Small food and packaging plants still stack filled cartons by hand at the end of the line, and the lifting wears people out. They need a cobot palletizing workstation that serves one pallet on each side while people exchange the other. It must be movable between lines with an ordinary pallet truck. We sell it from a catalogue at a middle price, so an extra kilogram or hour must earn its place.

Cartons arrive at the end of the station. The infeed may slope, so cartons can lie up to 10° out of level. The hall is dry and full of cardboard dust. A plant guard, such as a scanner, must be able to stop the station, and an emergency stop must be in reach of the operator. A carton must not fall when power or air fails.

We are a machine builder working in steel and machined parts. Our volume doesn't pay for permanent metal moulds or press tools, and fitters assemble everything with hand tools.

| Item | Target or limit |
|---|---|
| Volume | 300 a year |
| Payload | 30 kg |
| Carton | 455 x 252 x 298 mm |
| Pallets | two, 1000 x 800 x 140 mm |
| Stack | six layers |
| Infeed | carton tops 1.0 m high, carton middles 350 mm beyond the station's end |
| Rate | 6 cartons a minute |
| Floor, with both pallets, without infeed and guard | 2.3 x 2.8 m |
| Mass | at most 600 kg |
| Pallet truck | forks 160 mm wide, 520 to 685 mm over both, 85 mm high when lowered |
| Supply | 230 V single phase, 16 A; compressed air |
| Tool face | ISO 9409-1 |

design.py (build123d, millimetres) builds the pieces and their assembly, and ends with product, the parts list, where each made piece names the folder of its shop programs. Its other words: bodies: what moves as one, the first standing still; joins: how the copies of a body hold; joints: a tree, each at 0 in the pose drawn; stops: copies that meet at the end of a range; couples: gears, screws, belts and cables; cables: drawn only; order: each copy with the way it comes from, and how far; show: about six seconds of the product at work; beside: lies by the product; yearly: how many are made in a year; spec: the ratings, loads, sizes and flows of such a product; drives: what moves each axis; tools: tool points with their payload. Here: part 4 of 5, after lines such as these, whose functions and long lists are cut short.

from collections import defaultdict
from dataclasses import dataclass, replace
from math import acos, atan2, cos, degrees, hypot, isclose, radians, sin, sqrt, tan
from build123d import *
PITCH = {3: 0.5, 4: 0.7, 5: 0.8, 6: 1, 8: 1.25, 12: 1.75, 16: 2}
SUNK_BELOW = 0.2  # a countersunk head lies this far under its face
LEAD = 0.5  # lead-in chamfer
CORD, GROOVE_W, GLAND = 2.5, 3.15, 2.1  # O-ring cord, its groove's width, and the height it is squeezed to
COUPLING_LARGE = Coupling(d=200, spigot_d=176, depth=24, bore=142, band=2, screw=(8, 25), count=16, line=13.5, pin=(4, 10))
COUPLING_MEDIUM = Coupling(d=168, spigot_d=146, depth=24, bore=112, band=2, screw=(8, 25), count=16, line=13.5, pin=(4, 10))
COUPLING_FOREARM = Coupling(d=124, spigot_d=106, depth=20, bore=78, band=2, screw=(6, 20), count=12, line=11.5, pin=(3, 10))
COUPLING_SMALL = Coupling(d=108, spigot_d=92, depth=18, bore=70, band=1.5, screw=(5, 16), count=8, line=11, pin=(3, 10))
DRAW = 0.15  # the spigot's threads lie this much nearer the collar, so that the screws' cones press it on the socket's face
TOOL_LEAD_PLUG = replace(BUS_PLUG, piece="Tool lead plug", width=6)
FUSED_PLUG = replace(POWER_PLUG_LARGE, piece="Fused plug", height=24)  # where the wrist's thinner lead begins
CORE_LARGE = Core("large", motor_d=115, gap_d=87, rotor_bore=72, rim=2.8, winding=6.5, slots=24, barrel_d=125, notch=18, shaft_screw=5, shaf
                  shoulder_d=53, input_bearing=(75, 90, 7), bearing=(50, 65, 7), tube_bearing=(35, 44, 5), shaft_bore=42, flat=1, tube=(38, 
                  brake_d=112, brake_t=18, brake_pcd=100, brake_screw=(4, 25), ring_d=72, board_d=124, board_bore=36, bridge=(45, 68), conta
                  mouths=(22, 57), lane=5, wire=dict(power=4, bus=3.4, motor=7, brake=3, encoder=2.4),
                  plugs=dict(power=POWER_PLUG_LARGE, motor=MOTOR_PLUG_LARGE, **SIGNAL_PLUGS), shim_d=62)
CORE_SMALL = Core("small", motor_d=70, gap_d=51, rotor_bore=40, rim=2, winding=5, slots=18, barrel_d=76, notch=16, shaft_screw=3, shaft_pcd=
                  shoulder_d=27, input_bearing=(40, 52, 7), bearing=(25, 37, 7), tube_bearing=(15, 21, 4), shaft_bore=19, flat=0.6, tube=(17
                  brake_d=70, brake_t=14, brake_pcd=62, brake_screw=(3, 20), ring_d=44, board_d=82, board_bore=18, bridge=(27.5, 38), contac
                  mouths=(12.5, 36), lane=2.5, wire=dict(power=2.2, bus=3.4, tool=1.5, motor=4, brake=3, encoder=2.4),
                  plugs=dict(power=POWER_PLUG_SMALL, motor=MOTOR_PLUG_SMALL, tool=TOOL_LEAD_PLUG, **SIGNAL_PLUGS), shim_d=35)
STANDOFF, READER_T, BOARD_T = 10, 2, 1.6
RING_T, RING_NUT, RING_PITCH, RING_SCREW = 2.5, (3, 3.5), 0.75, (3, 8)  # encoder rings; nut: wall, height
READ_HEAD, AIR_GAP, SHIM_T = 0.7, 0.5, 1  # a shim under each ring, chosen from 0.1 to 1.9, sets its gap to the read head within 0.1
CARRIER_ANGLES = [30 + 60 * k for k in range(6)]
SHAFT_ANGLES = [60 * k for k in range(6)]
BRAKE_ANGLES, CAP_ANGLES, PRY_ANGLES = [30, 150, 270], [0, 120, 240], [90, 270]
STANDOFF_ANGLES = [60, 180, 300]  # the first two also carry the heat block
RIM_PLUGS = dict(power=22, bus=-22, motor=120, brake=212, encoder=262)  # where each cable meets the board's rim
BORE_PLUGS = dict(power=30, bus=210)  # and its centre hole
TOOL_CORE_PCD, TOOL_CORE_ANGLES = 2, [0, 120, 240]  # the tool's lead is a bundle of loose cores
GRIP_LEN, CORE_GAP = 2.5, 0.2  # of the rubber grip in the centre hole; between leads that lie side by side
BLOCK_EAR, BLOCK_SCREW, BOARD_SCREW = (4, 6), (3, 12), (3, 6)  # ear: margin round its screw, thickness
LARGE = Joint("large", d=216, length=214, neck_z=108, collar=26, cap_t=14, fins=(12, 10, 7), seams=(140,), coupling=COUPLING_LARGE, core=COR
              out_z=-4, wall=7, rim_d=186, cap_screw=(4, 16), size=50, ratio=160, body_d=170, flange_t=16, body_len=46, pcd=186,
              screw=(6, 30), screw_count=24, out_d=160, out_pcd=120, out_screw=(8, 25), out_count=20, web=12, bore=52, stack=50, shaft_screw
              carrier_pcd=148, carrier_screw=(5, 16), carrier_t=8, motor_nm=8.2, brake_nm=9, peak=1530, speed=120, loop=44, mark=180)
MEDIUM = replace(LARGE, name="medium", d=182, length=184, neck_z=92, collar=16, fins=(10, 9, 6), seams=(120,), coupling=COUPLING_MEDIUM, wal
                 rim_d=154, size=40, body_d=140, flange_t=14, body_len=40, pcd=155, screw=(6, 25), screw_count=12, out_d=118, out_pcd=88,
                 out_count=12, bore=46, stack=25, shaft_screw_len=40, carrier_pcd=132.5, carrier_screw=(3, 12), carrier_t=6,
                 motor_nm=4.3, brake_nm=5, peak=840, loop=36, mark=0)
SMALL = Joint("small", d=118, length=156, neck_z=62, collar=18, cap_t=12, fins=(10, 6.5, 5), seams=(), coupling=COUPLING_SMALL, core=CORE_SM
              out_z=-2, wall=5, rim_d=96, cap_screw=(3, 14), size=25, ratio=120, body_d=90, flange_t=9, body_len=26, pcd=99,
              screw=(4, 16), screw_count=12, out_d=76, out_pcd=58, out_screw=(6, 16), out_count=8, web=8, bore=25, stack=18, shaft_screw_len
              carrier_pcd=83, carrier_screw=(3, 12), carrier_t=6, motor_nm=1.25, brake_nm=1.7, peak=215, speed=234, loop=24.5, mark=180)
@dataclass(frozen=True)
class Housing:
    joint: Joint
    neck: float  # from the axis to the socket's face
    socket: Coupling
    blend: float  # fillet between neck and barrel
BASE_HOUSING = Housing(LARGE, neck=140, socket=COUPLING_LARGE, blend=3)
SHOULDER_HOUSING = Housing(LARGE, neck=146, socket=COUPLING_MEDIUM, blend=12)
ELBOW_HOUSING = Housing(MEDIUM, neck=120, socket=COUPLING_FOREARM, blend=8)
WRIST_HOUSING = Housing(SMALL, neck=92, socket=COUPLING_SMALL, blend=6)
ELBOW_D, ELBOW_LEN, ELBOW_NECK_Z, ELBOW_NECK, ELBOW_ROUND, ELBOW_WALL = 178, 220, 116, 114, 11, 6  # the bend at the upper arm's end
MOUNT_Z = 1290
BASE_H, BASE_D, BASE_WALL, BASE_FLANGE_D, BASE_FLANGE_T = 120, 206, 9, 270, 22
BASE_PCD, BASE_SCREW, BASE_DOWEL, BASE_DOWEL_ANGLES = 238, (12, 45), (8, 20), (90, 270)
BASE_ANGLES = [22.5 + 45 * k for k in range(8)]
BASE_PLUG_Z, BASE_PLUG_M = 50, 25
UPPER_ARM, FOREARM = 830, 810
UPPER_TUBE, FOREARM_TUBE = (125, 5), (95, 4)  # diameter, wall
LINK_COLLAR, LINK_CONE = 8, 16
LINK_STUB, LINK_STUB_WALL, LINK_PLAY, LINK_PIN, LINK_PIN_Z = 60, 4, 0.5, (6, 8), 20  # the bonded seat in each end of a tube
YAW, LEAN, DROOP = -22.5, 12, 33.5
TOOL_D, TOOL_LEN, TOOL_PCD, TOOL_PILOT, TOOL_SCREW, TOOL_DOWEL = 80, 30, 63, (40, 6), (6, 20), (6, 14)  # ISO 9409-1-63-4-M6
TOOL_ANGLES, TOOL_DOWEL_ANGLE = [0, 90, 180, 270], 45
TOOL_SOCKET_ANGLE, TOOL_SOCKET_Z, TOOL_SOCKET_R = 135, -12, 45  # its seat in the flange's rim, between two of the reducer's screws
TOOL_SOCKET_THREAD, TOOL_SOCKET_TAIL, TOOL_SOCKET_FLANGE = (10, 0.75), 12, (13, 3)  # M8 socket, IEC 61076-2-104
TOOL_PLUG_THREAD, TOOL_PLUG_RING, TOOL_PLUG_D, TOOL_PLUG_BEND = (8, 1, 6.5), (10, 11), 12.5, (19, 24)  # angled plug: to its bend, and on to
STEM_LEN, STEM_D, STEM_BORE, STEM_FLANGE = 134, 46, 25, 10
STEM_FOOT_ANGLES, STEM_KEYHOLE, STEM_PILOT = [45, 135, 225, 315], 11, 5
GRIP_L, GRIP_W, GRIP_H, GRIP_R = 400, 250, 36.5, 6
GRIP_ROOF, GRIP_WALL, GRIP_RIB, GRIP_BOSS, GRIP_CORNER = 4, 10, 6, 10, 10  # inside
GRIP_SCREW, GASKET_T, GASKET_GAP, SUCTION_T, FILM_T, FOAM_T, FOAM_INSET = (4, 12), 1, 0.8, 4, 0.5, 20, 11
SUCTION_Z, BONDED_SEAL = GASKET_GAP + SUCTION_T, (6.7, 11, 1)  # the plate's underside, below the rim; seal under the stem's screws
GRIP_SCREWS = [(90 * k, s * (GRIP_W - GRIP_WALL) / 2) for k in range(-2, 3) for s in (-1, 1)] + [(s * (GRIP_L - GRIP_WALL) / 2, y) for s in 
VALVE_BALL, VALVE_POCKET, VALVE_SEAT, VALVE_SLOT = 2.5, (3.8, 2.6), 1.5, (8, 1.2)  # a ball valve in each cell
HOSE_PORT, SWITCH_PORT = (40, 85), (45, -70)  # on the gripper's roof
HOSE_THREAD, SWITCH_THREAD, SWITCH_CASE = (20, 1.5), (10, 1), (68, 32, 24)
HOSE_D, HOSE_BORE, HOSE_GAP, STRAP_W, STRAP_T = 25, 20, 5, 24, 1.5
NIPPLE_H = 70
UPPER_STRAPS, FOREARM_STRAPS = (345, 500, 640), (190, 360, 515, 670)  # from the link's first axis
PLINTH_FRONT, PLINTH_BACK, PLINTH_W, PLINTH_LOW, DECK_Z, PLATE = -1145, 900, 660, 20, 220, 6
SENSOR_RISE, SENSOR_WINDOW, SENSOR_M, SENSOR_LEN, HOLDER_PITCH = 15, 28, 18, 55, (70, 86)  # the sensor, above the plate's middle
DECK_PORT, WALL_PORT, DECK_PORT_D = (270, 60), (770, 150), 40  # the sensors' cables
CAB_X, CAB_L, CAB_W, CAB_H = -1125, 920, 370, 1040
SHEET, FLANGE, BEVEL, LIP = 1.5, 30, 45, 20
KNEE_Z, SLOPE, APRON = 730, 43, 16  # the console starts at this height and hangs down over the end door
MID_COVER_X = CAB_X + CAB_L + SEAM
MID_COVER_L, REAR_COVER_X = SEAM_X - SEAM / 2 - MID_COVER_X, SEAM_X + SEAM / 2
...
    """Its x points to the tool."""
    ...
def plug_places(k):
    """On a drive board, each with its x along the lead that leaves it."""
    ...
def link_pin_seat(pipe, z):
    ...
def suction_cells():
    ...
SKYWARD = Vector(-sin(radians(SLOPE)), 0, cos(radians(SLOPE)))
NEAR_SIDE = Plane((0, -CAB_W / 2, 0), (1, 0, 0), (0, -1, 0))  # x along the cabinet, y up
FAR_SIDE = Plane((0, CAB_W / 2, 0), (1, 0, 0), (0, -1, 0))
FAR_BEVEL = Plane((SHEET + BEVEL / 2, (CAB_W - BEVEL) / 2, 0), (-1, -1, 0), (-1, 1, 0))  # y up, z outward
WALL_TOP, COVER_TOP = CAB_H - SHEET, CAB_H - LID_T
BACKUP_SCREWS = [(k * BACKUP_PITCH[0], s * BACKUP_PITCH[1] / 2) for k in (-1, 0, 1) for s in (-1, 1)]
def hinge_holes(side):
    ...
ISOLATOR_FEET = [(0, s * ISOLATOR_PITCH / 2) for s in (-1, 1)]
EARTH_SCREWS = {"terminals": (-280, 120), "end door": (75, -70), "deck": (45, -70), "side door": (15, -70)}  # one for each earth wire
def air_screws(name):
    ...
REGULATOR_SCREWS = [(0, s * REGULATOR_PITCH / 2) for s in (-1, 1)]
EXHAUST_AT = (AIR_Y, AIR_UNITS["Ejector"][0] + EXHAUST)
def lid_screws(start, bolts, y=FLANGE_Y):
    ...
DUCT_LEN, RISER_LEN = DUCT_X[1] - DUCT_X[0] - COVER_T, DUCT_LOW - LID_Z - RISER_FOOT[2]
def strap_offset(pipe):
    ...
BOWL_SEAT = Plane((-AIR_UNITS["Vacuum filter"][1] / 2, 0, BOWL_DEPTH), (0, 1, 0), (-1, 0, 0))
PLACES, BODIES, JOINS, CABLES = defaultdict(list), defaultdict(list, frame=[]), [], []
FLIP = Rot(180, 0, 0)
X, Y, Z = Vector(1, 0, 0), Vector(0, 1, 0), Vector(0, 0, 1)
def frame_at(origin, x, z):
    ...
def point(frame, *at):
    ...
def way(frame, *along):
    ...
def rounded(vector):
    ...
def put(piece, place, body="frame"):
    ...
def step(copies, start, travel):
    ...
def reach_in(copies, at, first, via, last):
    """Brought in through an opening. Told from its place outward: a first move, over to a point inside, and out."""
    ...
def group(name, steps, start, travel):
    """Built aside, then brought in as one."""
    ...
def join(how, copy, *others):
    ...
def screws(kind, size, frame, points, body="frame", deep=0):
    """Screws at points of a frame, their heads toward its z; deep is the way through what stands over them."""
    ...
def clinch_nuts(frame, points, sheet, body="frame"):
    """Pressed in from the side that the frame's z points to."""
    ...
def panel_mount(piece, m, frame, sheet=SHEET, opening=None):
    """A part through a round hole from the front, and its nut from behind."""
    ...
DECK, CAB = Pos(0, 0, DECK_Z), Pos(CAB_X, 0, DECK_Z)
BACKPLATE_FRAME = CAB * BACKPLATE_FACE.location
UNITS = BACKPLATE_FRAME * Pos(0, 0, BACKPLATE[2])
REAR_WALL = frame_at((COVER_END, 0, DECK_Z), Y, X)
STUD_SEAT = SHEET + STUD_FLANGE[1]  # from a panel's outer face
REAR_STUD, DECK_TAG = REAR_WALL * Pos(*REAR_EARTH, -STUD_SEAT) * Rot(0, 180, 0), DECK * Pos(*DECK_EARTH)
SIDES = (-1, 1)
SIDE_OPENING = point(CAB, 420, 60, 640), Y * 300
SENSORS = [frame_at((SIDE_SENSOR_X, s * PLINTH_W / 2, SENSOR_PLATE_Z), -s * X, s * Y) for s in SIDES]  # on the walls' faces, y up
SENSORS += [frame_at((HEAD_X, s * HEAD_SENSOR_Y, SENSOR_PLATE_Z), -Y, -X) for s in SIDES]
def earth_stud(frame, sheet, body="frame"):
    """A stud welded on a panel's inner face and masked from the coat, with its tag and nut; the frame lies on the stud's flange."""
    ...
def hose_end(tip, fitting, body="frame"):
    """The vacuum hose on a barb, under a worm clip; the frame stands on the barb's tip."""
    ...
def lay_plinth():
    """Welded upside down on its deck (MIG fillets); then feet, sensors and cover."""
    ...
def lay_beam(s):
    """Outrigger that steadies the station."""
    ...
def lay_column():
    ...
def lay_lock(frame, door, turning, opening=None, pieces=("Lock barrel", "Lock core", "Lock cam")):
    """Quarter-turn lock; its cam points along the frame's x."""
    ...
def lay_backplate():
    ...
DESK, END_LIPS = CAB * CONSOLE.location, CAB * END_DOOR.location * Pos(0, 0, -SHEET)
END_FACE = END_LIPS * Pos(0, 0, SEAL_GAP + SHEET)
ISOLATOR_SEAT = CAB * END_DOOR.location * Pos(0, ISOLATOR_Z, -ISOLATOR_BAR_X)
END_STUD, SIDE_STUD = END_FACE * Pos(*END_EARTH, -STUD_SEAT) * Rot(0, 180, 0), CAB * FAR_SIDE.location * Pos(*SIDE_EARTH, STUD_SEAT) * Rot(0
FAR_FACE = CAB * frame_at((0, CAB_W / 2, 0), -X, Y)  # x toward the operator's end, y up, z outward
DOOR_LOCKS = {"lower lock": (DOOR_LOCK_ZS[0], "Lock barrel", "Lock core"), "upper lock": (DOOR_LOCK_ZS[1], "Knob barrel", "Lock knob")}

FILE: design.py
BEACONS = [CAB * Pos(BEACON_X, s * BEACON_Y, CAB_H) for s in SIDES]


def lay_cabinet():
    """The shell is welded (TIG seams and plug welds), bolted down and then fitted out."""
    near, far = put("Near side", CAB), put("Far side", CAB)
    posts = [join("press", put("Clinch post", BACKPLATE_FRAME * Pos(x, y, -BACKPLATE_OFF)), near) for x, y in corners(*BACKPLATE_POSTS)]
    bulkhead = join("weld", put("Bulkhead", CAB * frame_at((CAB_L - 2 * SHEET, 0, WALL_TOP / 2), Y, X)), near, far)
    rebate = join("weld", put("Door frame", FAR_FACE * Pos(0, 0, -DOOR_SEAT - SHEET)), far)
    bar = join("weld", put("Isolator bar", ISOLATOR_SEAT * Pos(0, 0, -ISOLATOR_BAR[2])), near, far)
    sill, head = (join("weld", put("End rail", CAB * frame_at((SHEET, 0, z), s * Y, X)), near, far) for s, z in ((1, 0), (-1, KNEE_Z - SHEET - 0.5)))
    door_post = lambda s, side: step(join("press", put("Door post", END_LIPS * Pos(s * END_SCREW_Y, END_SCREW_Z, -SHEET)), side), X, 8)
    inside_far = CAB * FAR_SIDE.location * Pos(0, 0, SHEET)
    shell = [step(near, Z, 10), step(posts, -Y, 30), door_post(1, near), step([bulkhead, bar, sill, head], Y, 60),
             *group("far side", [step(far, Y, 10), door_post(-1, far), clinch_nuts(inside_far, hinge_holes(1), far), step(rebate, -Y, 40)], Y, 50),
             step(join("weld", put("Console", CAB), near, far, head), SKYWARD, 60)]
    steps = [*group("cabinet", shell, Z, 1100), screws("Button", DECK_SCREW, CAB * Pos(0, 0, SHEET), lid_screws(0, CAB_BOLTS, FOOT_Y))]
    steps.append(step([join("snap", put("Sheet grommet", CAB * frame_at((CAB_L - 2 * SHEET, y, z), Y, X)), bulkhead) for y, z in BULKHEAD_PORTS.values()], X, 10))
    steps.append(step(join("snap", put("Blind grommet", CAB * FAR_BEVEL.location * Pos(0, SPARE_Z)), far), FAR_BEVEL.z_dir, 10))
    screen = DESK * Pos(SCREEN_S, 0)
    case, behind = put("Screen case", screen), screen * Pos(0, 0, -SHEET) * FLIP
    pane = screen * Pos(0, 0, SCREEN[2] - PANE[2])
    tape = join("glue", put("Screen tape", pane * Pos(0, 0, -PANE_TAPE)), case, glass := put("Screen glass", pane))
    steps.append(step([case, tape, glass], SKYWARD, 60))
    steps.append(reach_in(screws("Button", SCREEN_SCREW, behind, corners(*SCREEN_SCREWS))["put"], screen.position, SKYWARD * -60, SIDE_OPENING[0], Y * 400))
    for piece, y in zip(("Service socket", "Emergency stop", "Start button", "Pause button", "Reset button"), (SOCKET_Y, STOP_Y, *BUTTON_YS)):
        steps += panel_mount(piece, 22, DESK * Pos(BUTTON_S, y), opening=SIDE_OPENING)
    for frame in BEACONS:
        fitted = panel_mount("Beacon base", 22, frame, opening=SIDE_OPENING)
        fitted[0]["put"].append(put("Beacon dome", frame))
        steps += fitted

    steps += [step(put("Isolator switch", ISOLATOR_SEAT), -X, 100), screws("Button", UNIT_SCREW, ISOLATOR_SEAT * Pos(0, 0, 3), ISOLATOR_FEET, deep=ISOLATOR_BAR_X)]
    door, isolator, inner = put("End door", END_FACE), END_FACE * Pos(0, ISOLATOR_Z), END_FACE * Pos(0, 0, -SHEET) * Rot(0, 180, 0)
    (_, deep, t), (y, z) = END_RIB, END_RIB_AT
    ribs = [join("weld", put("End door rib", inner * frame_at((s * y - t / 2, z, deep / 2), Y, X)), door) for s in SIDES]
    fitted = [step(door, -X, 10), step(ribs, X, 20), *earth_stud(END_STUD, door), step(join("glue", put("End door seal", inner), door), X, 70),
              step(join("snap", put("Filter fan", END_FACE * Pos(0, END_FILTER_Z)), door), -X, 80),
              step([put("Isolator front", isolator), put("Isolator knob", isolator)], -X, 30), screws("Button", UNIT_SCREW, inner * Pos(0, ISOLATOR_Z), corners(*ISOLATOR_SCREWS))]
    steps += [*group("end door", fitted, -X, 100), screws("Button", LID_SCREW, END_FACE, [(s * END_SCREW_Y, END_SCREW_Z) for s in SIDES])]
    for s in SIDES:
        steps += lay_lock(END_FACE * Pos(s * END_LOCK_Y, END_LOCK_Z) * Rot(0, 0, 90 - 90 * s), "frame", "frame", SIDE_OPENING)

    outside = CAB * NEAR_SIDE.location * Pos(*BACKUP_AT)
    steps += [reach_in(put("Backup supply", outside * Pos(0, 0, -SHEET) * Rot(0, 180, 0)), outside.position, -Z * 240, *SIDE_OPENING),
              screws("Button", UNIT_SCREW, outside, BACKUP_SCREWS), *lay_backplate()]

    steps.append(step(join("glue", put("Side door seal", FAR_FACE * Pos(0, 0, -DOOR_SEAT)), rebate), Y, 30))
    door = put("Side door", CAB, "side door")
    fitted = [step(door, Y, 10), *earth_stud(SIDE_STUD, door, "side door"), clinch_nuts(inside_far, hinge_holes(-1), door, "side door")]
    for body, (z, *pieces) in DOOR_LOCKS.items():
        fitted += lay_lock(FAR_FACE * Pos(-DOOR_LOCK_X, z), "side door", body, pieces=(*pieces, "Deep lock cam"))
    hooked = {"at": rounded(point(FAR_FACE, -DOOR_X[0] - DOOR_REBATE[1], 0, -DOOR_SEAT - SHEET)), "axis": [0, 0, 1], "angle": 2}  # the cams go behind the frame first
    steps += [{"group": "side door", "steps": fitted}, {"put": ["@side door"], "turn": hooked, "path": [[25, 0, 0], [0, 60, 0]]}]
    for z in HINGE_ZS:
        frame = CAB * frame_at((HINGE_X, CAB_W / 2, z), X, Y)
        steps.append(step([put("Hinge fixed leaf", frame), put("Hinge door leaf", frame, "side door")], Y, 20))
        for side, body in ((1, "frame"), (-1, "side door")):
            steps.append(screws("Sunk", HINGE_SCREW, frame * Pos(0, 0, HINGE_T - SUNK_BELOW), [(side * HINGE_HOLES[0], s * HINGE_HOLES[1]) for s in SIDES], body))
    return [*steps, step(join("snap", put("Exhaust filter", CAB * NEAR_SIDE.location * Pos(*SIDE_FILTER)), near), -Y, 40)]


BARB_WAY = -X.rotate(Axis.Z, ELBOW_FITTING_TURN)
OUTER_BARB, INNER_BARB = (Vector(*ELBOW_FITTING, LID_Z) + tip for tip in (Z * ELBOW_FITTING_H + BARB_WAY * ELBOW_FITTING_BARBS[0], -Z * ELBOW_FITTING_BARBS[1]))


def air_port(name, end):
    """The mouth of an air unit's lower (-1) or upper (1) port."""
    z, _, height, port = AIR_UNITS[name]
    return point(REAR_WALL, AIR_Y, z + end * (height / 2 + port), -SHEET - AIR_DEPTH / 2)


def lay_covers():
    """Covers round the column, with the air parts; then the lids and the duct."""
    steps, under_flange = [], DECK * Pos(0, 0, COVER_TOP - SHEET) * FLIP
    feet = lambda start, bolts: screws("Button", DECK_SCREW, DECK * Pos(0, 0, SHEET), lid_screws(start, bolts, FOOT_Y))
    for s in SIDES:
        cover = put("Mid cover", DECK * Pos(MID_COVER_X + MID_COVER_L / 2, 0) * Rot(0, 0, 90 + 90 * s))
        nuts = clinch_nuts(under_flange, [(MID_COVER_X + x, -s * FLANGE_Y) for x in MID_BOLTS], cover)
        steps += group("near cover" if s < 0 else "far cover", [step(cover, Z, 10), nuts], s * Y, 80)
    steps.append(feet(MID_COVER_X, MID_BOLTS))
    cover = put("Rear cover", DECK * Pos(REAR_COVER_X, 0))
    hatch = REAR_WALL * Pos(0, HATCH_Z)
    fitted = [step(cover, Z, 10), *earth_stud(REAR_STUD, cover), clinch_nuts(under_flange, lid_screws(REAR_COVER_X, REAR_BOLTS), cover),
              clinch_nuts(hatch * Pos(0, 0, -SHEET) * FLIP, HATCH_SCREWS, cover)]
    for name, (y, z, d) in REAR_PORTS.items():
        fitted += panel_mount("Service socket" if "socket" in name else name, int(d), REAR_WALL * Pos(y, z) * Rot(0, 0, 90))
    regulator = REAR_WALL * Pos(*REGULATOR_AT)
    fitted += [step(join("snap", put("Air grommet", REAR_WALL * Pos(*AIR_ENTRY, -SHEET)), cover), X, 10),
               step(join("press", put("Cable bush", REAR_WALL * Pos(*GAUGE_ENTRY)), cover), X, 12),
               step(put("Filter regulator", regulator), X, 30), screws("Button", AIR_SCREW, regulator * Pos(0, 0, -SHEET) * FLIP, REGULATOR_SCREWS)]
    for name, barbs in (("Air valve", ()), ("Ejector", (1,)), ("Vacuum filter", SIDES)):
        place = REAR_WALL * Pos(AIR_Y, AIR_UNITS[name][0], -SHEET) * Rot(0, 180, 0)
        parts = [put(name, place)] + ([put("Filter bowl", place * BOWL_SEAT.location)] if name == "Vacuum filter" else [])
        ends = [s for end in barbs for s in hose_end(frame_at(air_port(name, end), -X, Z * end), parts[0])]
        fitted += [*(group(name.lower(), [step(parts, -X, 10), *ends], -X, 30) if ends else [step(parts, -X, 30)]), screws("Button", AIR_SCREW, REAR_WALL, air_screws(name))]
    steps += group("rear cover", [*fitted, step(put("Silencer", REAR_WALL * Pos(*EXHAUST_AT)), X, 25)], X, 280)
    steps += [feet(REAR_COVER_X, REAR_BOLTS), step(put("Hatch", hatch), X, 20), screws("Button", LID_SCREW, hatch * Pos(0, 0, SHEET), HATCH_SCREWS)]

    lid, foot, elbow = Pos(0, 0, LID_Z - LID_T), Pos(RISER_X, 0, LID_Z), Pos(*ELBOW_FITTING, LID_Z) * Rot(0, 0, ELBOW_FITTING_TURN)
    steps.append({"put": [put("Front lid", lid)], "path": [[0, 0, LID_T + 1], [-200, 0, 0], [0, 0, 100]]})
    riser = join("weld", put("Riser", foot * Pos(0, 0, RISER_FOOT[2])), riser_foot := put("Riser foot", foot))
    along = frame_at((DUCT_X[0], 0, DUCT_LOW + DUCT[1] / 2), Y, X)
    duct = join("weld", put("Duct", along), riser)
    weldment = [step(riser_foot, Z, 10), step(riser, Z, 20), step(duct, Z, 20), step(join("weld", put("Duct end", along * Pos(0, 0, DUCT_LEN)), duct), X, 20),
                {"put": [join("snap", put("Duct grommet", Pos(RISER_X, 0, DUCT_LOW)), duct)], "path": [[0, 0, 12], [-DUCT_LEN, 0, 0]]}]
    fitted = [step(rear_lid := put("Rear lid", lid), Z, 10), step(join("snap", put("Duct grommet", lid * Pos(RISER_X, 0)), rear_lid), Z, 12),
              *panel_mount("Hose elbow", 32, elbow, LID_T), *hose_end(frame_at(INNER_BARB, X, -Z), "Hose elbow-1"), *group("duct", weldment, Z, 30),
              screws("Button", RISER_SCREW, lid * Pos(RISER_X, 0) * FLIP, [(0, s * RISER_SCREW_Y) for s in SIDES])]
    steps += [{"group": "rear lid", "steps": fitted}, {"put": ["@rear lid"], "path": [[40, 0, 0], [0, 0, 100]]}, *hose_end(frame_at(OUTER_BARB, Z, BARB_WAY), "Hose elbow-1")]
    return [*steps, screws("Button", LID_SCREW, Pos(0, 0, LID_Z), lid_screws(MID_COVER_X, MID_BOLTS) + lid_screws(REAR_COVER_X, REAR_BOLTS))]


def beside(face, collar, turn=None):
    """The frame of the joint whose output flange sits in this socket; turn is the way that its neck points."""
    origin, out = point(face, 0, 0, collar), way(face)
    return frame_at(origin, turn or way(face, 1, 0, 0), out)


def neck_of(frame, h):
    return frame * neck_face(h.neck, h.joint.neck_z).location


# The arm's heading, its sideways direction, and the directions of its two links
AHEAD, ASIDE = X.rotate(Axis.Z, YAW), Y.rotate(Axis.Z, YAW)
UPPER_WAY = AHEAD * sin(radians(LEAN)) + Z * cos(radians(LEAN))
FOREARM_WAY = AHEAD * cos(radians(DROOP)) - Z * sin(radians(DROOP))

BASE_SOCKET = Pos(0, 0, MOUNT_Z + BASE_H)
J1 = beside(BASE_SOCKET, LARGE.collar, ASIDE)
J2 = beside(neck_of(J1, BASE_HOUSING), LARGE.collar, UPPER_WAY)
SHOULDER_AT = point(J2, 0, 0, LARGE.neck_z)
BEND = frame_at(SHOULDER_AT + UPPER_WAY * UPPER_ARM - ASIDE * ELBOW_NECK_Z, -UPPER_WAY, ASIDE)
BEND_MOUTH, BEND_NECK = BEND * ELBOW_MOUTH.location, BEND * neck_face(ELBOW_NECK, ELBOW_NECK_Z).location
J3 = beside(BEND_MOUTH, MEDIUM.collar, FOREARM_WAY)
ELBOW_AT = point(J3, 0, 0, MEDIUM.neck_z)
WRIST_AT = ELBOW_AT + FOREARM_WAY * FOREARM
WRIST_STEP = SMALL.neck_z + SMALL.collar + WRIST_HOUSING.neck
J4 = frame_at(WRIST_AT + ASIDE * SMALL.neck_z, -FOREARM_WAY, -ASIDE)
J5 = frame_at(WRIST_AT + ASIDE * WRIST_STEP + AHEAD * SMALL.neck_z, -ASIDE, -AHEAD)
J6 = frame_at(WRIST_AT + (ASIDE + AHEAD) * WRIST_STEP - Z * SMALL.neck_z, -AHEAD, Z)
TOOL = frame_at(J6.position, AHEAD, Z)
GRIPPER = TOOL * Pos(0, 0, -TOOL_LEN - STEM_LEN)
TOOL_SOCKET = TOOL * tool_socket_seat()
TOOL_PLUG = TOOL_SOCKET * Pos(0, 0, TOOL_SOCKET_FLANGE[1] - TOOL_PLUG_THREAD[2])


@dataclass(frozen=True)
class Axle:
    """One axis: its housing and where that stands, and where the output flange stands."""

    name: str
    piece: str
    housing: Housing
    frame: Location
    output: Location
    body: str  # of the housing
    out_body: str
    on_housing: bool  # the housing stands still and the output moves
    span: tuple


BENT = 90 + DROOP - LEAN  # the elbow, from straight
# The ranges are the joints' own. In the station the controller keeps the arm off cabinet and floor, and within what the hose allows
AXES = [Axle("J1", "Base housing", BASE_HOUSING, J1, beside(BASE_SOCKET, LARGE.collar), "shoulder", "frame", False, (-360 - YAW, 360 - YAW)),
        Axle("J2", "Shoulder housing", SHOULDER_HOUSING, J2, beside(neck_of(J1, BASE_HOUSING), LARGE.collar), "upper arm", "shoulder", False, (-360 - LEAN, 360 - LEAN)),
        Axle("J3", "Elbow housing", ELBOW_HOUSING, J3, beside(BEND_MOUTH, MEDIUM.collar), "forearm", "upper arm", False, (BENT - 165, BENT + 165)),
        Axle("J4", "Wrist housing", WRIST_HOUSING, J4, beside(neck_of(J5, WRIST_HOUSING), SMALL.collar), "forearm", "wrist 1", True, (-360, 360)),
        Axle("J5", "Wrist housing", WRIST_HOUSING, J5, beside(neck_of(J6, WRIST_HOUSING), SMALL.collar), "wrist 1", "wrist 2", True, (-360, 360)),
        Axle("J6", "Wrist housing", WRIST_HOUSING, J6, TOOL, "wrist 2", "tool", True, (-360, 360))]
DRIVES, COUPLES = [], []


def clocking_pin(c, collar, flange_copy, body):
    """Pressed into the collar of a spigot."""
    pin = put(f"Clocking pin {c.pin[0]}", collar * Pos(c.pin_r, 0, -c.pin[1] / 2), body)
    return step(join("press", pin, flange_copy), -way(collar), c.depth + c.pin[1])


def lay_board(a):
    """The drive board with its plugs and heat block, on the upper posts."""
    j, k, back = a.housing.joint, a.housing.joint.core, way(a.frame)
    top = a.frame * Pos(0, 0, j.board_z + BOARD_T)
    over_bridge = top * Rot(0, 0, RIM_PLUGS["motor"])
    board, block = put(f"Drive board {k.name}", top * Pos(0, 0, -BOARD_T), a.body), put(f"Heat block {j.name}", over_bridge, a.body)
    piece = lambda kind, where: (FUSED_PLUG if (j, kind, where) == (MEDIUM, "power", "rim") else k.plugs[kind]).piece
    plugs = [(piece(kind, where), top * place * Pos(0, y)) for (kind, where), place in plug_places(k).items() for y in k.plugs[kind].spots]
    fitted = [board, [join("solder", put(*plug_at, a.body), board) for plug_at in plugs],
              join("glue", put(f"Board pad {k.name}", over_bridge, a.body), board, block), block,
              join("glue", put(f"Gap pad {k.name}", over_bridge * Pos(0, 0, j.block_h), a.body), block)]
    posts = lambda z: polar(k.brake_pcd, STANDOFF_ANGLES, z)
    return [*group(f"{a.name} board", [step(part, back, 30) for part in fitted], back, 60),
            screws("Cap", BLOCK_SCREW, top, posts(BLOCK_EAR[1])[:2], a.body, j.block_h), screws("Cap", BOARD_SCREW, top, posts(0)[2:], a.body)]

def lay_joint(a):
    """The cartridge goes into the housing from the mouth; encoders and board follow from behind. All of it unscrews again."""
    j, k, f, out = a.housing.joint, a.housing.joint.core, a.frame, a.output
    size, core, back, spins = j.name, k.name, way(a.frame), a.name + " rotor"
    fixed = lambda piece, z=0: put(piece, f * Pos(0, 0, z), a.body)
    turning = lambda piece, z=0: put(piece, f * Pos(0, 0, z), spins)
    output = lambda piece, z=0: put(piece, out * Pos(0, 0, z), a.out_body)
    from_behind = lambda kind, screw, d, angles, z, body=a.body: screws(kind, screw, f, polar(d, angles, z), body)

    gears = [fixed(f"Reducer case {size}"), flexspline := output(f"Reducer output {size}"), wave := turning(f"Wave generator {size}"),
             fixed(f"Input bearing outer ring {size}", j.input_bearing_z), turning(f"Input bearing inner ring {size}", j.input_bearing_z)]
    shaft, carrier = turning(f"Rotor shaft {size}"), fixed(f"Motor carrier {size}")
    rotor, stack = join("glue", turning(f"Rotor {size}"), shaft), join("glue", fixed(f"Stator stack {size}"), carrier)
    bearing = [join("press", turning(f"Bearing inner ring {core}", j.bearing_z), shaft), fixed(f"Bearing outer ring {core}", j.bearing_z)]
    ring_z = j.standoff_z + 2 + SHIM_T
    on_flat = f * neck_face(k.bearing[0] / 2 - k.flat + RING_SCREW[1], ring_z + RING_SCREW[0]).location
    cartridge = [step(gears, back, 10), step(shaft, back, 20), from_behind("Cap", (k.shaft_screw, j.shaft_screw_len), k.shaft_pcd, SHAFT_ANGLES, j.hub_z, spins),
                 step(rotor, back, 110), step(bearing, back, 50),
                 *group(f"{a.name} stator", [step(carrier, back, 10), step([stack, fixed(f"Stator winding {size}")], -back, 80)], back, 120),
                 from_behind("Cap", j.carrier_screw, j.carrier_pcd, CARRIER_ANGLES, j.back_z + j.carrier_t),
                 step([fixed(f"Brake body {size}", j.brake_z), turning(f"Brake disc {size}", j.brake_z)], back, 40),
                 from_behind("Cap", k.brake_screw, k.brake_pcd, BRAKE_ANGLES, j.standoff_z),
                 step(turning(f"Motor ring shim {core}", ring_z - SHIM_T), back, 15),
                 step(turning(f"Motor encoder ring {core}", ring_z), back, 15), screws("Set", RING_SCREW, on_flat, [(0, 0)], spins)]

    shell, disc = fixed(a.piece), output("Tool flange" if a.out_body == "tool" else f"Output flange {size}")
    pipe = join("glue", output(f"Wire tube {size}"), disc)
    fitted = [step(disc, back, 10), step(pipe, back, 20)]
    if a.out_body == "tool":
        fitted.append(step(put("Tool socket", TOOL_SOCKET, "tool"), way(TOOL_SOCKET), 30))
    else:
        fitted.append(clocking_pin(j.coupling, out * Pos(0, 0, -j.collar), disc, a.out_body))
    standoffs = lambda z: step([put("Standoff", f * Pos(p), a.body) for p in polar(k.brake_pcd, STANDOFF_ANGLES, z)], back, 10)
    steps = [step(shell, back, 10), *group(f"{a.name} cartridge", cartridge, -back, j.length),
             screws("Cap", j.screw, f * FLIP, polar(j.pcd, j.screw_angles, j.flange_t - j.seat_z), a.body),
             step(join("press", fixed(f"Output seal {size}", LEAD), shell), -back, 10), *group(f"{a.name} output", fitted, -back, j.length),
             screws("Cap", j.out_screw, out * FLIP, polar(j.out_pcd, j.out_angles, -j.web_z), a.out_body),
             step([output(f"Tube bearing inner ring {core}", j.tube_bearing_z), turning(f"Tube bearing outer ring {core}", j.tube_bearing_z)], back, 70),
             standoffs(j.standoff_z), step(fixed(f"Encoder reader {core}", j.reader_z), back, 70),
             step(output(f"Output ring shim {core}", j.tube_bearing_z + k.tube_bearing[2]), back, 80),
             step(output(f"Output encoder ring {core}", j.nut_z), back, 70), step(output(f"Ring nut {core}", j.nut_z), back, 60),
             standoffs(j.reader_z + READER_T), *lay_board(a)]
    DRIVES.append({"joint": a.name, "by": [stack, rotor], "rated": j.rated, "peak": j.peak, "speed": j.speed, "brake": True})
    COUPLES.append({"follows": spins, "drive": a.name, "ratio": -j.ratio if a.on_housing else j.ratio, "between": [wave, flexspline], "unit": True})
    return steps


def lay_cap(a):
    """The leads are threaded, plugs and all, as the couplings close. When they are plugged in, the slit grip goes round them, and the cap on."""
    j, back = a.housing.joint, way(a.frame)
    rim, top = a.frame * Pos(0, 0, j.length), a.frame * Pos(0, 0, j.board_z + BOARD_T)
    grip = put(f"Lead grip {j.core.name}", top * Rot(0, 0, BORE_PLUGS["power"]), a.body)
    join("press", grip, grip.replace("Lead grip", "Drive board"))
    lid = [step(put(f"Cap {j.name}", rim, a.body), back, 10),
           {"put": [put(f"Cap seal {j.name}", rim * Pos(0, 0, cap_groove(j)[1] + GROOVE_W / 2), a.body)], "in_place": "opened"}]
    return [step(grip, back, 50), *group(f"{a.name} cap", lid, back, 30), screws("Cap", j.cap_screw, rim, polar(j.cap_pcd, CAP_ANGLES, j.cap_grip), a.body)]


def couple(c, face, body, band_piece):
    """The radial screws of a socket, and the band over them."""
    seats = [face * seat.location for seat in screw_seats(c, Plane.XY, DRAW)]
    return [*[screws("Sunk", c.screw, seat, [(0, 0)], body) for seat in seats], {"put": [put(band_piece, face * Pos(0, 0, -c.depth), body)], "in_place": "opened"}]


def lay_link(body, piece, pipe, *ends):
    """A tube with a flange pinned and bonded (epoxy) in each end, cured in a fixture that holds both spigots. ends: socket's face, flange, coupling."""
    root = ends[0][0]
    link = put(piece, root * Pos(0, 0, LINK_COLLAR + LINK_CONE), body)
    steps = [step(link, way(root), 10)]
    for face, flange_piece, c in ends:
        end = join("glue", put(flange_piece, face, body), link)
        seat = face * link_pin_seat(pipe, LINK_COLLAR + LINK_CONE + LINK_PIN_Z).location
        pin = join("press", put("Link pin", seat * Pos(0, 0, -LINK_PIN[1]), body), end)
        steps += [step(end, -way(face), LINK_STUB + 20), step(pin, way(seat), 15), clocking_pin(c, face, end, body)]
    return group(body + " link", steps, way(root), 40)


def lay_gripper():
    stem = put("Gripper stem", GRIPPER, "tool")
    pin = join("press", put("Tool dowel", TOOL * Pos(polar(TOOL_PCD, [TOOL_DOWEL_ANGLE], -TOOL_LEN - TOOL_DOWEL[1] / 2)[0]), "tool"), stem)
    below = lambda z: GRIPPER * Pos(0, 0, -z)
    plate_z, seals, feet = GRIP_H + SUCTION_Z, below(GRIP_BOSS + BONDED_SEAL[2]), polar(TOOL_PCD, STEM_FOOT_ANGLES)
    film_z, ball_z = plate_z + FILM_T, plate_z - sqrt(VALVE_BALL**2 - VALVE_SLOT[1]**2) / 2
    suction = put("Suction plate", below(plate_z), "tool")
    film = join("glue", put("Valve film", below(film_z), "tool"), suction)
    valves = [suction, [put("Valve ball", below(ball_z) * Pos(at), "tool") for at in suction_cells()], film,
              join("glue", put("Suction foam", below(film_z + FOAM_T), "tool"), film)]
    steps = [*group("stem", [step(stem, Z, 10), step(pin, Z, 20)], -Z, 20),
             screws("Cap", TOOL_SCREW, GRIPPER * FLIP, polar(TOOL_PCD, TOOL_ANGLES, STEM_FLANGE - STEM_LEN), "tool", STEM_LEN),
             step(put("Gripper body", GRIPPER, "tool"), -Z, 20), step([put("Bonded seal", seals * Pos(p), "tool") for p in feet], -Z, 30),
             screws("Cap", TOOL_SCREW, seals * FLIP, feet, "tool"),
             step([put("Hose nipple", GRIPPER * Pos(*HOSE_PORT), "tool"), put("Vacuum switch", GRIPPER * Pos(*SWITCH_PORT), "tool")], Z, 20),
             *hose_end(GRIPPER * Pos(*HOSE_PORT, NIPPLE_H), "Hose nipple-1", "tool"),
             step(put("Gripper gasket", below(GRIP_H + (GASKET_T + GASKET_GAP) / 2), "tool"), -Z, 20),
             *group("suction plate", [step(part, -Z, 20) for part in valves], -Z, 20), screws("Button", GRIP_SCREW, below(plate_z) * FLIP, GRIP_SCREWS, "tool")]
    return [*steps, step([put("Tool plug", TOOL_PLUG, "tool"), put("Tool plug ring", TOOL_PLUG, "tool")], way(TOOL_PLUG), 25)]


UPPER_BACK, FOREARM_TOP = UPPER_WAY.cross(ASIDE), FOREARM_WAY.cross(ASIDE)  # the sides on which the hose lies


def lay_arm():
    base = Pos(0, 0, MOUNT_Z)
    fitted = [step(put("Arm base", base), Z, 10), step(put("Base connector", base * neck_face(BASE_D / 2, BASE_PLUG_Z).location), X, 30)]
    steps = [*group("base", fitted, Z, 100), screws("Cap", BASE_SCREW, base, polar(BASE_PCD, BASE_ANGLES, BASE_FLANGE_T))]
    j1, j2, j3, j4, j5, j6 = AXES
    mount = lambda a, start: group(a.name, lay_joint(a), start, 40)
    shoulder, elbow, wrist = neck_of(J2, SHOULDER_HOUSING), neck_of(J3, ELBOW_HOUSING), [neck_of(f, WRIST_HOUSING) for f in (J4, J5, J6)]
    steps += mount(j1, Z) + couple(COUPLING_LARGE, BASE_SOCKET, "frame", "Base band")
    steps += mount(j2, ASIDE) + couple(COUPLING_LARGE, neck_of(J1, BASE_HOUSING), "shoulder", "Band large")
    steps += lay_link("upper arm", "Upper arm tube", UPPER_TUBE, (shoulder, "Upper arm flange", COUPLING_MEDIUM), (BEND_NECK, "Upper arm flange", COUPLING_MEDIUM))
    steps += couple(COUPLING_MEDIUM, shoulder, "upper arm", "Band medium")
    steps += [step(put("Elbow bend", BEND, "upper arm"), UPPER_WAY, 40), *couple(COUPLING_MEDIUM, BEND_NECK, "upper arm", "Band medium")]
    steps += mount(j3, -ASIDE) + couple(COUPLING_MEDIUM, BEND_MOUTH, "upper arm", "Band medium")
    steps += lay_link("forearm", "Forearm tube", FOREARM_TUBE, (elbow, "Forearm root flange", COUPLING_FOREARM), (wrist[0], "Forearm tip flange", COUPLING_SMALL))
    steps += couple(COUPLING_FOREARM, elbow, "forearm", "Band forearm")
    for a, face in zip((j4, j5, j6), wrist):
        steps += mount(a, -way(face)) + couple(COUPLING_SMALL, face, a.body, "Band small")
    steps += lay_gripper() + [s for a in AXES for s in lay_cap(a)]
    straps = [join("tie", put("Upper arm strap", frame_at(SHOULDER_AT + UPPER_WAY * s, UPPER_BACK, UPPER_WAY), "upper arm"), "Upper arm tube-1") for s in UPPER_STRAPS]
    straps += [join("tie", put("Forearm strap", frame_at(ELBOW_AT + FOREARM_WAY * s, FOREARM_TOP, FOREARM_WAY), "forearm"), "Forearm tube-1") for s in FOREARM_STRAPS]
    return [*steps, {"put": straps, "in_place": "wound"}]


def carton_spot(i, k):
    return CARTON_AT[0] + i * (CARTON[0] + CARTON_GAP[0]) / 2 + k * CARTON_STAGGER, CARTON_AT[1] + k * (CARTON[1] + CARTON_GAP[1])


def lay_load():
    steps, below = [step(pallet := put("Pallet", Pos(*PALLET_AT)), -Y, 900)], [None] * 6
    for layer in range(2):
        spots = [Pos(*carton_spot(i, k), PALLET[2] + layer * CARTON[2]) for i in SIDES for k in (-1, 0, 1)]
        below = [join("rests", put("Carton", spot), under or pallet) for spot, under in zip(spots, below)]
        steps.append(step(below, Z, 100))
    return steps


ORDER = lay_plinth() + lay_beam(-1) + lay_beam(1) + lay_column() + lay_cabinet() + lay_covers() + lay_arm() + lay_load()

# ---------------------------------------------------------------- cables and hoses

RED, BLUE, GREEN, ORANGE, DARK, PALE = "#b3261e rubber", "#1f5fb0 rubber", "#2f8f46 rubber", "#e07b1a rubber", "black rubber", "grey rubber"
EARTH_WIRE = "#9bb52a rubber"
WIRE_FINISH = dict(motor=ORANGE, brake=DARK, encoder=PALE)


def bend(d):
    return 3 * d + 0.2


def cable(d, finish, path):
    """Lays a cable along corners (body, point), each rounded to three diameters."""
    ways = [(b - a).normalized() for (_, a), (_, b) in zip(path, path[1:])]
    through = [(*path[0], ways[0])]
    for (body, at), before, after in zip(path[1:], ways, ways[1:]):
        reach = max(bend(d) * tan(radians(before.get_angle(after)) / 2), d)
        for spot in ((body, at - before * reach, before), (body, at + after * reach, after)):
            through += [spot] if (spot[1] - through[-1][1]).length > 1 else []
    through = through[:-1] if (path[-1][1] - through[-1][1]).length < 1 else through
    CABLES.append({"d": d, "finish": finish, "through": [[b, rounded(p), rounded(w)] for b, p, w in [*through, (*path[-1], ways[-1])]]})


def on(body, frame, *points):
    return [(body, point(frame, *p)) for p in points]


def still(*points):
    return [("frame", Vector(p)) for p in points]


def to_rim(a, kind, z, pole=0):
    """From the height z up between motor and housing, past the board, and into a plug near its rim. pole: 1 and -1 for the two power cores."""
    j, k = a.housing.joint, a.housing.joint.core
    mouth, level, y = k.mouths[1], j.board_z + BOARD_T + k.plugs[kind].lead_z, pole * k.contact[0] / 2
    riser = mouth + bend(k.wire[kind])
    return on(a.body, a.frame * Rot(0, 0, RIM_PLUGS[kind]), (riser, y, z), (riser, y, level), (mouth, y, level))


def through_bore(a, kind, pole, power_side):
    """From a plug at the board's centre hole through the wire tube, and into a service loop of about two turns in the output flange.
    Only the board's grip holds the lead, so the loop winds and unwinds with the joint. Power leaves it toward power_side, the bus opposite."""
    j, k = a.housing.joint, a.housing.joint.core
    frame, level = a.frame * Rot(0, 0, BORE_PLUGS[kind]), j.board_z + BOARD_T + k.plugs[kind].lead_z
    beside_it = pole * (k.wire[kind] + CORE_GAP) / 2
    y, half = k.lane - beside_it, j.loop + beside_it
    top, drop = j.web_z - bend(max(k.wire["power"], k.wire["bus"])) - 1, (k.wire["power"] + k.wire["bus"]) / 4 + 2 * CORE_GAP
    quarters = max(range(6, 10), key=lambda n: way(a.frame * Rot(0, 0, BORE_PLUGS["power"] + 90 * n), 1, 0, 0).dot(power_side))
    loop = [polar(2 * sqrt(2) * half, [45 + 90 * n], top - n * drop)[0] for n in range(quarters)]
    loop += polar(2 * half, [90 * quarters], top - quarters * drop - bend(k.wire[kind]) / 2)
    return on(a.body, frame, (k.mouths[0], k.lane - pole * k.contact[0] / 2, level), (0, y, level)) + on(a.out_body, frame, (0, y, top), (half, y, top), *loop)


def lay_arm_cables():
    j1, j2, j3, j4, j5, j6 = AXES
    for a in AXES:
        j, k = a.housing.joint, a.housing.joint.core
        leads = dict(motor=(k.motor_d - 2 * k.rim - 3, j.lead_z), brake=(k.brake_d, j.standoff_z - 6), encoder=(k.brake_d, j.reader_z + READER_T / 2))
        for kind, (start, z) in leads.items():
            cable(k.wire[kind], WIRE_FINISH[kind], on(a.body, a.frame, *polar(start, [RIM_PLUGS[kind]], z)) + to_rim(a, kind, z))
    for kind, pole, finish in (("power", 1, RED), ("power", -1, BLUE), ("bus", 0, GREEN)):
        thick, thin = CORE_LARGE.wire[kind], CORE_SMALL.wire[kind]
        aside = lambda d: (CORE_LARGE.lane + 0.8 * pole * d) * (1 if pole else -1)  # power runs on one side of a link, the bus on the other
        rim = lambda a: to_rim(a, kind, a.housing.joint.neck_z + 2 * bend(a.housing.joint.core.wire[kind]), pole)
        neck = lambda a, d: on(a.body, a.frame, (a.housing.neck - a.housing.socket.depth - 4, 1.5 * aside(d), a.housing.joint.neck_z)) + rim(a)
        loop, plug_z = through_bore(j1, kind, pole, Y), MOUNT_Z + BASE_PLUG_Z
        cable(thick, finish, loop + still((*tuple(loop[-1][1])[:2], plug_z), (BASE_D / 2 - 40, aside(thick), plug_z), (BASE_D / 2 - 18, aside(thick), plug_z)))
        for a, b, d in ((j2, j1, thick), (j4, j5, thin), (j5, j6, thin)):
            cable(d, finish, through_bore(a, kind, pole, way(b.frame, 0, 1, 0)) + rim(b))
        bent = on("upper arm", BEND, (0, -1.5 * aside(thick), ELBOW_NECK_Z), (ELBOW_NECK + 200, -1.5 * aside(thick), ELBOW_NECK_Z))
        cable(thick, finish, through_bore(j3, kind, pole, way(BEND, 0, -1, 0)) + bent + neck(j2, thick))
        cable(thin, finish, neck(j3, thin)[::-1] + [("forearm", (ELBOW_AT + WRIST_AT) / 2 + ASIDE * aside(thin))] + neck(j4, thin))

    k, level = CORE_SMALL, SMALL.board_z + BOARD_T + TOOL_LEAD_PLUG.lead_z  # no bus passes the last wire tube, so the tool's lead has its lane
    for u, v, _ in polar(TOOL_CORE_PCD, TOOL_CORE_ANGLES):  # without a jacket, the cores wind round each other as the tool turns
        slack = [(v, u + (-1) ** n * k.lane, SMALL.tube_end * (1 - n / 4)) for n in range(4)]  # they lie in waves
        cable(k.wire["tool"], PALE, on("wrist 2", J6 * plug_places(k)["tool", "centre"], (0, v, level - u))
              + on("wrist 2", J6 * Rot(0, 0, BORE_PLUGS["bus"]), (v, u + k.lane, level - u), *slack)
              + on("tool", TOOL_SOCKET, (-u, -v, u - TOOL_SOCKET_R), (-u, -v, -TOOL_SOCKET_TAIL)))
    (rise, run), (x, y), low = TOOL_PLUG_BEND, SWITCH_PORT, SWITCH_CASE[2] / 2
    gland, beside_stem = on("tool", TOOL_PLUG, (run, 0, rise)), STEM_D / 2 + 5
    u, v, w = (GRIPPER.inverse() * Pos(gland[0][1])).position
    cable(4, DARK, gland + on("tool", GRIPPER, (u, v, w - 10), (5, beside_stem, w - 40), (5, beside_stem, 2 * low), (u, beside_stem, low), (u, y, low), (x - SWITCH_CASE[0] / 2, y, low)))


def terminal(name, dx, level, top=False):
    """A terminal of a unit on the backplate: on the lower or upper side of those on the rail, on the upper side of the others."""
    if name in PLATE_UNITS:
        x, y, _, height, _ = PLATE_UNITS[name]
        return x + dx, y + height / 2, level
    x, _, height, _ = RAIL_UNITS[name]
    return x + dx, RAIL_Y + (height / 2 if top else -height / 2), level


def panel_wire(d, finish, start, end, lane, level):
    """From unit to unit, along a lane of the backplate."""
    a, b = (terminal(*unit, level, lane > RAIL_Y) for unit in (start, end))
    cable(d, finish, on("frame", UNITS, *([a, b] if a[0] == b[0] else [a, (a[0], lane, level), (b[0], lane, level), b])))


def field_wire(d, finish, tail, name, dx, level):
    """From a part's tail across to the backplate, along it, and into a terminal."""
    x, lane, z = (UNITS.inverse() * Pos(tail[-1])).position
    end = terminal(name, dx, level, lane > RAIL_Y)
    across = [(x, lane, level)] * (abs(z - level) > bend(d))
    cable(d, finish, still(*tail) + on("frame", UNITS, *across, (end[0], lane, level), end))


def lay_panel_wires():
    second = CONTACTOR_PITCH
    for wire in ((8, DARK, ("Circuit breaker", 0), ("Mains filter", -35), 104, 12), (6, DARK, ("Mains filter", 30), ("Control supply", -18), 118, 22),
                 (7, RED, ("Arm supply", -50), ("Contactor", 0), 125, 50), (7, RED, ("Contactor", 0), ("Contactor", second), 290, 32),
                 (7, RED, ("Contactor", second), ("Brake chopper", 80), 140, 30), (4, BLUE, ("Control supply", 18), ("Safety relay", -7), 135, 76),
                 (4, BLUE, ("Control supply", 6), ("IO module", -40), 130, 38), (4, BLUE, ("Control supply", -6), ("Controller", 84), 0, 60),
                 (3, BLUE, ("Safety relay", 0), ("Contactor", -15), 146, 58), (3, BLUE, ("Safety relay", 7), ("Contactor", second + 15), 140, 64),
                 (4, GREEN, ("Controller", 112), ("IO module", -25), 110, 44), (3, PALE, ("Safety relay", -7), ("Controller", 100), 120, 52),
                 (4, BLUE, ("Backup converter", 0), ("Control supply", -12), 130, 50), (3, BLUE, ("Safety relay", 14), ("Precharge relay", -4), 146, 16),
                 (3, RED, ("Contactor", second + 14), ("Precharge relay", 0), 280, 32), (3, RED, ("Precharge relay", 4), ("Precharge resistor", 15), 152, 6),
                 (3, RED, ("Precharge resistor", -15), ("Contactor", second - 14), 160, 6), (7, BLUE, ("Brake chopper", 90), ("Arm supply", -38), 104, 28)):
        panel_wire(*wire)
    x, y, _, height, _ = PLATE_UNITS["Mains filter"]
    cable(8, DARK, on("frame", UNITS, (x, y - height / 2, 25), (x, terminal("Arm supply", 0, 0)[1], 25)))
    underside = BACKUP_AT[1] - BACKUP[1] / 2 - BACKPLATE_AT[1]
    for x, y, level in (terminal("Arm supply", -17, 24), terminal("Safety relay", 15, 24, True)):  # into the backup supply, and out of it
        cable(4, RED, on("frame", UNITS, (x, y, level), (x, underside, level)))
    field_wire(4, RED, [point(UNITS, -20, y, 24) for y in (underside, underside - 15)], "Backup converter", 0, 66)


def lay_earth_wires():
    """From the earth terminals to the backplate, and from there to each door and the deck; the rear cover's goes to the mains inlet."""
    barrel = lambda tag, run, *rises, body="frame": on(body, tag, *[(0, y, TOOTHED_T + 2.8 + z) for y, z in ((18, 0), (run, 0), *[(run, z) for z in rises])])
    tags = {name: UNITS * Pos(*at) for name, at in EARTH_SCREWS.items()}
    x, y, level = earth = terminal("Terminal block", -18, 10)
    cable(4, EARTH_WIRE, barrel(tags["terminals"], 34) + on("frame", UNITS, (x, y - 21, level), earth))
    cable(4, EARTH_WIRE, barrel(END_STUD, 75, 60) + barrel(tags["end door"], 50, 200)[::-1])
    rising = barrel(DECK_TAG, 50)
    cable(4, EARTH_WIRE, rising + barrel(tags["deck"], 50, (rising[-1][1] - tags["deck"].position).Y - TOOTHED_T - 2.8)[::-1])
    loop = on("frame", CAB, (SIDE_EARTH[0] - 20, 90, 450), (SIDE_EARTH[0] - 110, 90, 450))  # hangs slack beside the hinges
    cable(4, EARTH_WIRE, barrel(SIDE_STUD, 50, 30, body="side door") + loop + barrel(tags["side door"], 50, 250)[::-1])
    pin = REAR_PORTS["Mains inlet"][1] - 11
    cable(4, EARTH_WIRE, barrel(REAR_STUD, 40, 60) + on("frame", REAR_WALL, *[(REAR_EARTH[0], pin, -depth) for depth in (STUD_SEAT + TOOTHED_T + 62.8, 30)]))

def lay_field_wires():
    cab = lambda *p: point(CAB, *p)
    desk = lambda s, y, *depths: [point(DESK, s, y, -depth) for depth in depths]
    port = lambda name, x, dy=0, dz=0: Vector(x, BULKHEAD_PORTS[name][0] + dy, DECK_Z + BULKHEAD_PORTS[name][1] + dz)
    rear = lambda name, *depths: [point(REAR_WALL, *REAR_PORTS[name][:2], -depth) for depth in depths]
    coil = lambda along, dy: point(REAR_WALL, AIR_Y + dy, AIR_UNITS["Air valve"][0] + along, -SHEET - AIR_DEPTH - AIR_COIL)
    wall = CAB_X + CAB_L
    field_wire(12, DARK, [*rear("Mains inlet", 30, 70), port("mains", 180), port("mains", wall - 55), port("mains", wall - 55, 0, 336)], "Terminal block", 10, 26)
    for y, name in ((15, "Terminal block"), (-15, "Circuit breaker")):
        x, _, level = end = terminal(name, 0, 24, True)
        tail = on("frame", ISOLATOR_SEAT, *[(-y, rise, ISOLATOR_CASE[2] / 2) for rise in (ISOLATOR_CASE[1] / 2, BACKPLATE_AT[1] + 295 - ISOLATOR_Z)])
        cable(8, DARK, tail + on("frame", UNITS, (x, 295, y + CAB_W / 2 - BACKPLATE_OFF - BACKPLATE[2]), (x, 295, level), end))
    field_wire(3, BLUE, [point(END_FACE, 0, END_FILTER_Z, -60), cab(92, 0, END_FILTER_Z), cab(92, 0, 400), cab(92, -60, 440), cab(92, -60, 700)], "Control supply", 0, 60)
    for y, behind, free, name, dx, level in ((STOP_Y, 48, 90, "Safety relay", -6, 76), (BUTTON_YS[2], 40, 54, "Safety relay", 6, 72),
                                             (BUTTON_YS[0], 40, 74, "IO module", 34, 42), (BUTTON_YS[1], 40, 64, "IO module", 42, 35)):
        field_wire(4, PALE, desk(BUTTON_S, y, behind, free), name, dx, level)
    screen = lambda name, free: desk(SCREEN_S, SCREEN_SOCKETS[name], SCREEN_DEPTH + SCREEN_SOCKET[2], free)
    field_wire(5, BLUE, screen("supply", 70), "Control supply", 12, 74)
    for tail, dx in ((screen("data", 70), 60), (desk(BUTTON_S, SOCKET_Y, 30, 110), 40)):
        end = terminal("Controller", dx, 56)
        cable(5, GREEN, still(*tail) + on("frame", UNITS, (end[0], 340, 270 - dx), (end[0], 0, 270 - dx), (end[0], -25, end[2]), end))
    for s, finish in zip(SIDES, (RED, BLUE)):  # switched 24 V, and its return
        for frame, dx, drop in zip(BEACONS, (26, 18), (275, 290)):
            field_wire(2.4, finish, [point(frame, 6 * s, 0, -25), point(frame, 6 * s, 0, -drop - 3 * s)], "IO module", dx - 2 * s, 10 + 3 * s)
        for along, dx in zip(AIR_COILS.values(), (10, 3)):  # each coil of the valve has an output of its own
            dz, x = along / 4, wall - 25 + along / 4
            field_wire(2.4, finish, [coil(along, 3 * s), port("air", 0, 3 * s, along), port("air", -100, 3 * s, dz), port("air", x, 3 * s, dz),
                                     port("air", x, 3 * s, 420 + dz)], "IO module", dx, 42 + 3 * s)
    out = REGULATOR + REGULATOR_DISPLAY[1] / 2
    gauge = [point(REAR_WALL, *p) for p in ((REGULATOR_AT[0] + REGULATOR_DISPLAY[0] / 2, REGULATOR_AT[1], out), (*AIR_ENTRY, out), (*GAUGE_ENTRY, out), (*GAUGE_ENTRY, -160))]
    field_wire(4, PALE, [*gauge, port("air", -100, 0, -15), port("air", wall - 40, 0, -15), port("air", wall - 40, 0, 405)], "IO module", -42, 40)

    tails = [[point(face, 0, SENSOR_RISE, -PLATE - SENSOR_LEN - free) for free in (0, 49)] for face in SENSORS]
    for s, tail in zip(SIDES, tails[2:]):
        tail += [Vector(WALL_PORT[0], s * y, WALL_PORT[1]) for y in (400, 200)]
    tails = [[*tail, (DECK_PORT[0], DECK_PORT[1] + dy, 160)] for tail, dy in zip(tails, (-12, 12, -4, 4))] + [rear("Conveyor socket", 30, 60)]
    runs = [(tail, -10, 6 * k - 12, "IO module", -8 * k, 10 + 6 * k) for k, tail in enumerate(tails)]
    runs += [(rear("Guard socket", 30, 50), -2, -8, "Safety relay", -17, 60), (rear("Release switch", 40, 60), -2, 8, "Safety relay", -12, 54)]
    for tail, dy, dz, *end in runs:
        (x, y, _), inside = tail[-1], port("arm", wall - 70 - dz, dy, dz)
        field_wire(4, DARK, [*tail, (x, y, inside.Z), port("arm", 200, dy, dz), inside, inside - Z * 80], *end)
    y, z, _ = REAR_PORTS["Release switch"]  # the key's second contact wakes the backup supply
    wake, side = [point(REAR_WALL, y - 6, z, -depth) for depth in (40, 72)], cab(BACKUP_AT[0] + BACKUP[0] / 2, BACKUP[2] - 10 - CAB_W / 2, BACKUP_AT[1])
    inside = port("arm", wall - 130, -2, 14)
    cable(4, DARK, still(*wake, (*tuple(wake[1])[:2], inside.Z), port("arm", 200, -2, 14), inside, (inside.X, side.Y, side.Z), side))

    lane = CORE_LARGE.lane
    for d, finish, y, back, dz, low, *end in ((7, RED, lane, 0, 10, 502, "Brake chopper", -90, 12), (7, BLUE, 0, -5, 1.5, 537, "Brake chopper", -78, 12),
                                              (4, GREEN, -lane, 0, -10, 400, "Controller", -105, 52), (4, ORANGE, -2, 5, -5, 530, "Safety relay", -17, 20)):
        x, z, inside = RISER_X - back, MOUNT_Z + BASE_PLUG_Z - back, wall - 100 - 1.5 * dz
        tail = [(BASE_D / 2 + 32, y, z), (x, y, z), (x, y, port("arm", 0, 0, dz).Z + 140), port("arm", 170, 10, dz + 45), port("arm", 90, 10, dz),
                port("arm", inside, 10, dz), port("arm", inside, 10, low - BULKHEAD_PORTS["arm"][1])]
        field_wire(d, finish, tail, *end)


def lay_air():
    """Filter regulator, valve, ejector, vacuum filter, and on to the elbow in the lid. The valve's second outlet opens the ejector's release valve."""
    ports = [air_port(name, s) for name in AIR_UNITS for s in SIDES]
    cable(10, BLUE, on("frame", REAR_WALL, (*AIR_ENTRY, REGULATOR_OUTLET), (*AIR_ENTRY, -SHEET - AIR_DEPTH / 2)) + still(ports[0]))
    cable(10, BLUE, still(*ports[1:3]))
    cable(HOSE_D, DARK, still(*ports[3:5]))
    depth, length = AIR_PILOT
    cable(6, BLUE, on("frame", REAR_WALL, *[(AIR_Y, AIR_UNITS[name][0] + end * (AIR_UNITS[name][2] / 2 + length), -SHEET - depth) for name, end in AIR_PILOTS.items()]))
    cable(HOSE_D, DARK, still(ports[5], ports[5] + Z * 70, INNER_BARB - Z * 70, INNER_BARB))


def lay_hose():
    """The vacuum hose: in a wide loop round the base, along both links in its straps, behind the wrist and down to the gripper.
    The loop is 1.57 m long up to the first strap; the lowest carton beside the cabinet takes 1.29 m of that.
    The bow behind the wrist holds the slack for the top layers."""
    arm = lambda u, v, z: AHEAD * u + ASIDE * v + Z * z
    upper = lambda s: SHOULDER_AT + UPPER_WAY * s + UPPER_BACK * strap_offset(UPPER_TUBE)
    fore = lambda s: ELBOW_AT + FOREARM_WAY * s + FOREARM_TOP * strap_offset(FOREARM_TUBE)
    nipple = point(GRIPPER, *HOSE_PORT, NIPPLE_H)
    path = [("frame", OUTER_BARB, BARB_WAY), ("frame", Vector(-40, -290, LID_Z + 40), -X), ("shoulder", arm(-205, -170, LID_Z + 25), arm(-4, 8, 0)),
            ("shoulder", arm(-260, 100, LID_Z + 80), arm(1, 8, 4)), ("shoulder", arm(-185, 305, LID_Z + 280), arm(2, 1.5, 4)),
            ("upper arm", upper(UPPER_STRAPS[0] - STRAP_W), UPPER_WAY), ("upper arm", upper(UPPER_STRAPS[-1]), UPPER_WAY),
            ("upper arm", ELBOW_AT + arm(-128, 222, -50), arm(0.5, -0.5, 9)), ("upper arm", ELBOW_AT + arm(-45, 145, 200), arm(4, -3, 0)),
            ("forearm", ELBOW_AT + arm(75, 50, 130), arm(3, -2, -4)),
            ("forearm", fore(FOREARM_STRAPS[0] - STRAP_W / 2), FOREARM_WAY), ("forearm", fore(FOREARM_STRAPS[-1]), FOREARM_WAY),
            ("forearm", WRIST_AT + arm(30, 0, 82), arm(9, 1, -2)),
            ("wrist 2", point(TOOL, 10, -150, 75), arm(2, 2, -1)), ("wrist 2", point(TOOL, 80, 40, 60), arm(-1, 10, -7)), ("tool", nipple, -Z)]
    CABLES.append({"d": HOSE_D, "finish": DARK, "through": [[b, rounded(p), rounded(w.normalized())] for b, p, w in path]})


for lay in (lay_hose, lay_air, lay_arm_cables, lay_panel_wires, lay_field_wires, lay_earth_wires):
    lay()

# ---------------------------------------------------------------- the pieces: what each is made of, or bought as

STEEL, SHEET_STEEL, ALUMINIUM, CASTING = "mild steel S235", "steel DC01", "aluminium 6061-T6", "aluminium A356"
NITRILE, EPDM, FOAM = "rubber NBR", "rubber EPDM", "foam"
WHITE, GREY, YELLOW, BLACK, SILVER, ANODISED = "#f1eef2 paint", "#dcdde2 paint", "#f5c518 paint", "black paint", "#d9d9de paint", "#d9d9de anodised"


def made(material, finish, *names):
    return {name: {"folder": name.lower().replace(" ", "_"), "material": material, "finish": finish} for name in names}


def bought(name, material, finish, grams, *threads, **more):
    return {"bought": name, "material": material, "finish": finish, "grams": grams, **({"threads": list(threads)} if threads else {}), **more}


def thread(m, start, end, male=False, pitch=None, at=(0, 0)):
    """A thread along z."""
    x, y = (round(v, 4) for v in at[:2])
    return {"male": male, "d": m, "pitch": pitch or PITCH[m], "from": [x, y, start], "to": [x, y, end]}


def threads(m, points, start, end):
    return [thread(m, start, end, at=p) for p in points]


def panel_thread(m, length=14):
    return thread(m, 0, -length, True, 1 if m < 25 else 1.5)


def bearing_rings(piece, size, name, grams):
    return {f"{piece} {ring} ring {size}": bought(name, "bearing steel", "ground steel", share * grams) for ring, share in (("inner", 0.4), ("outer", 0.6))}
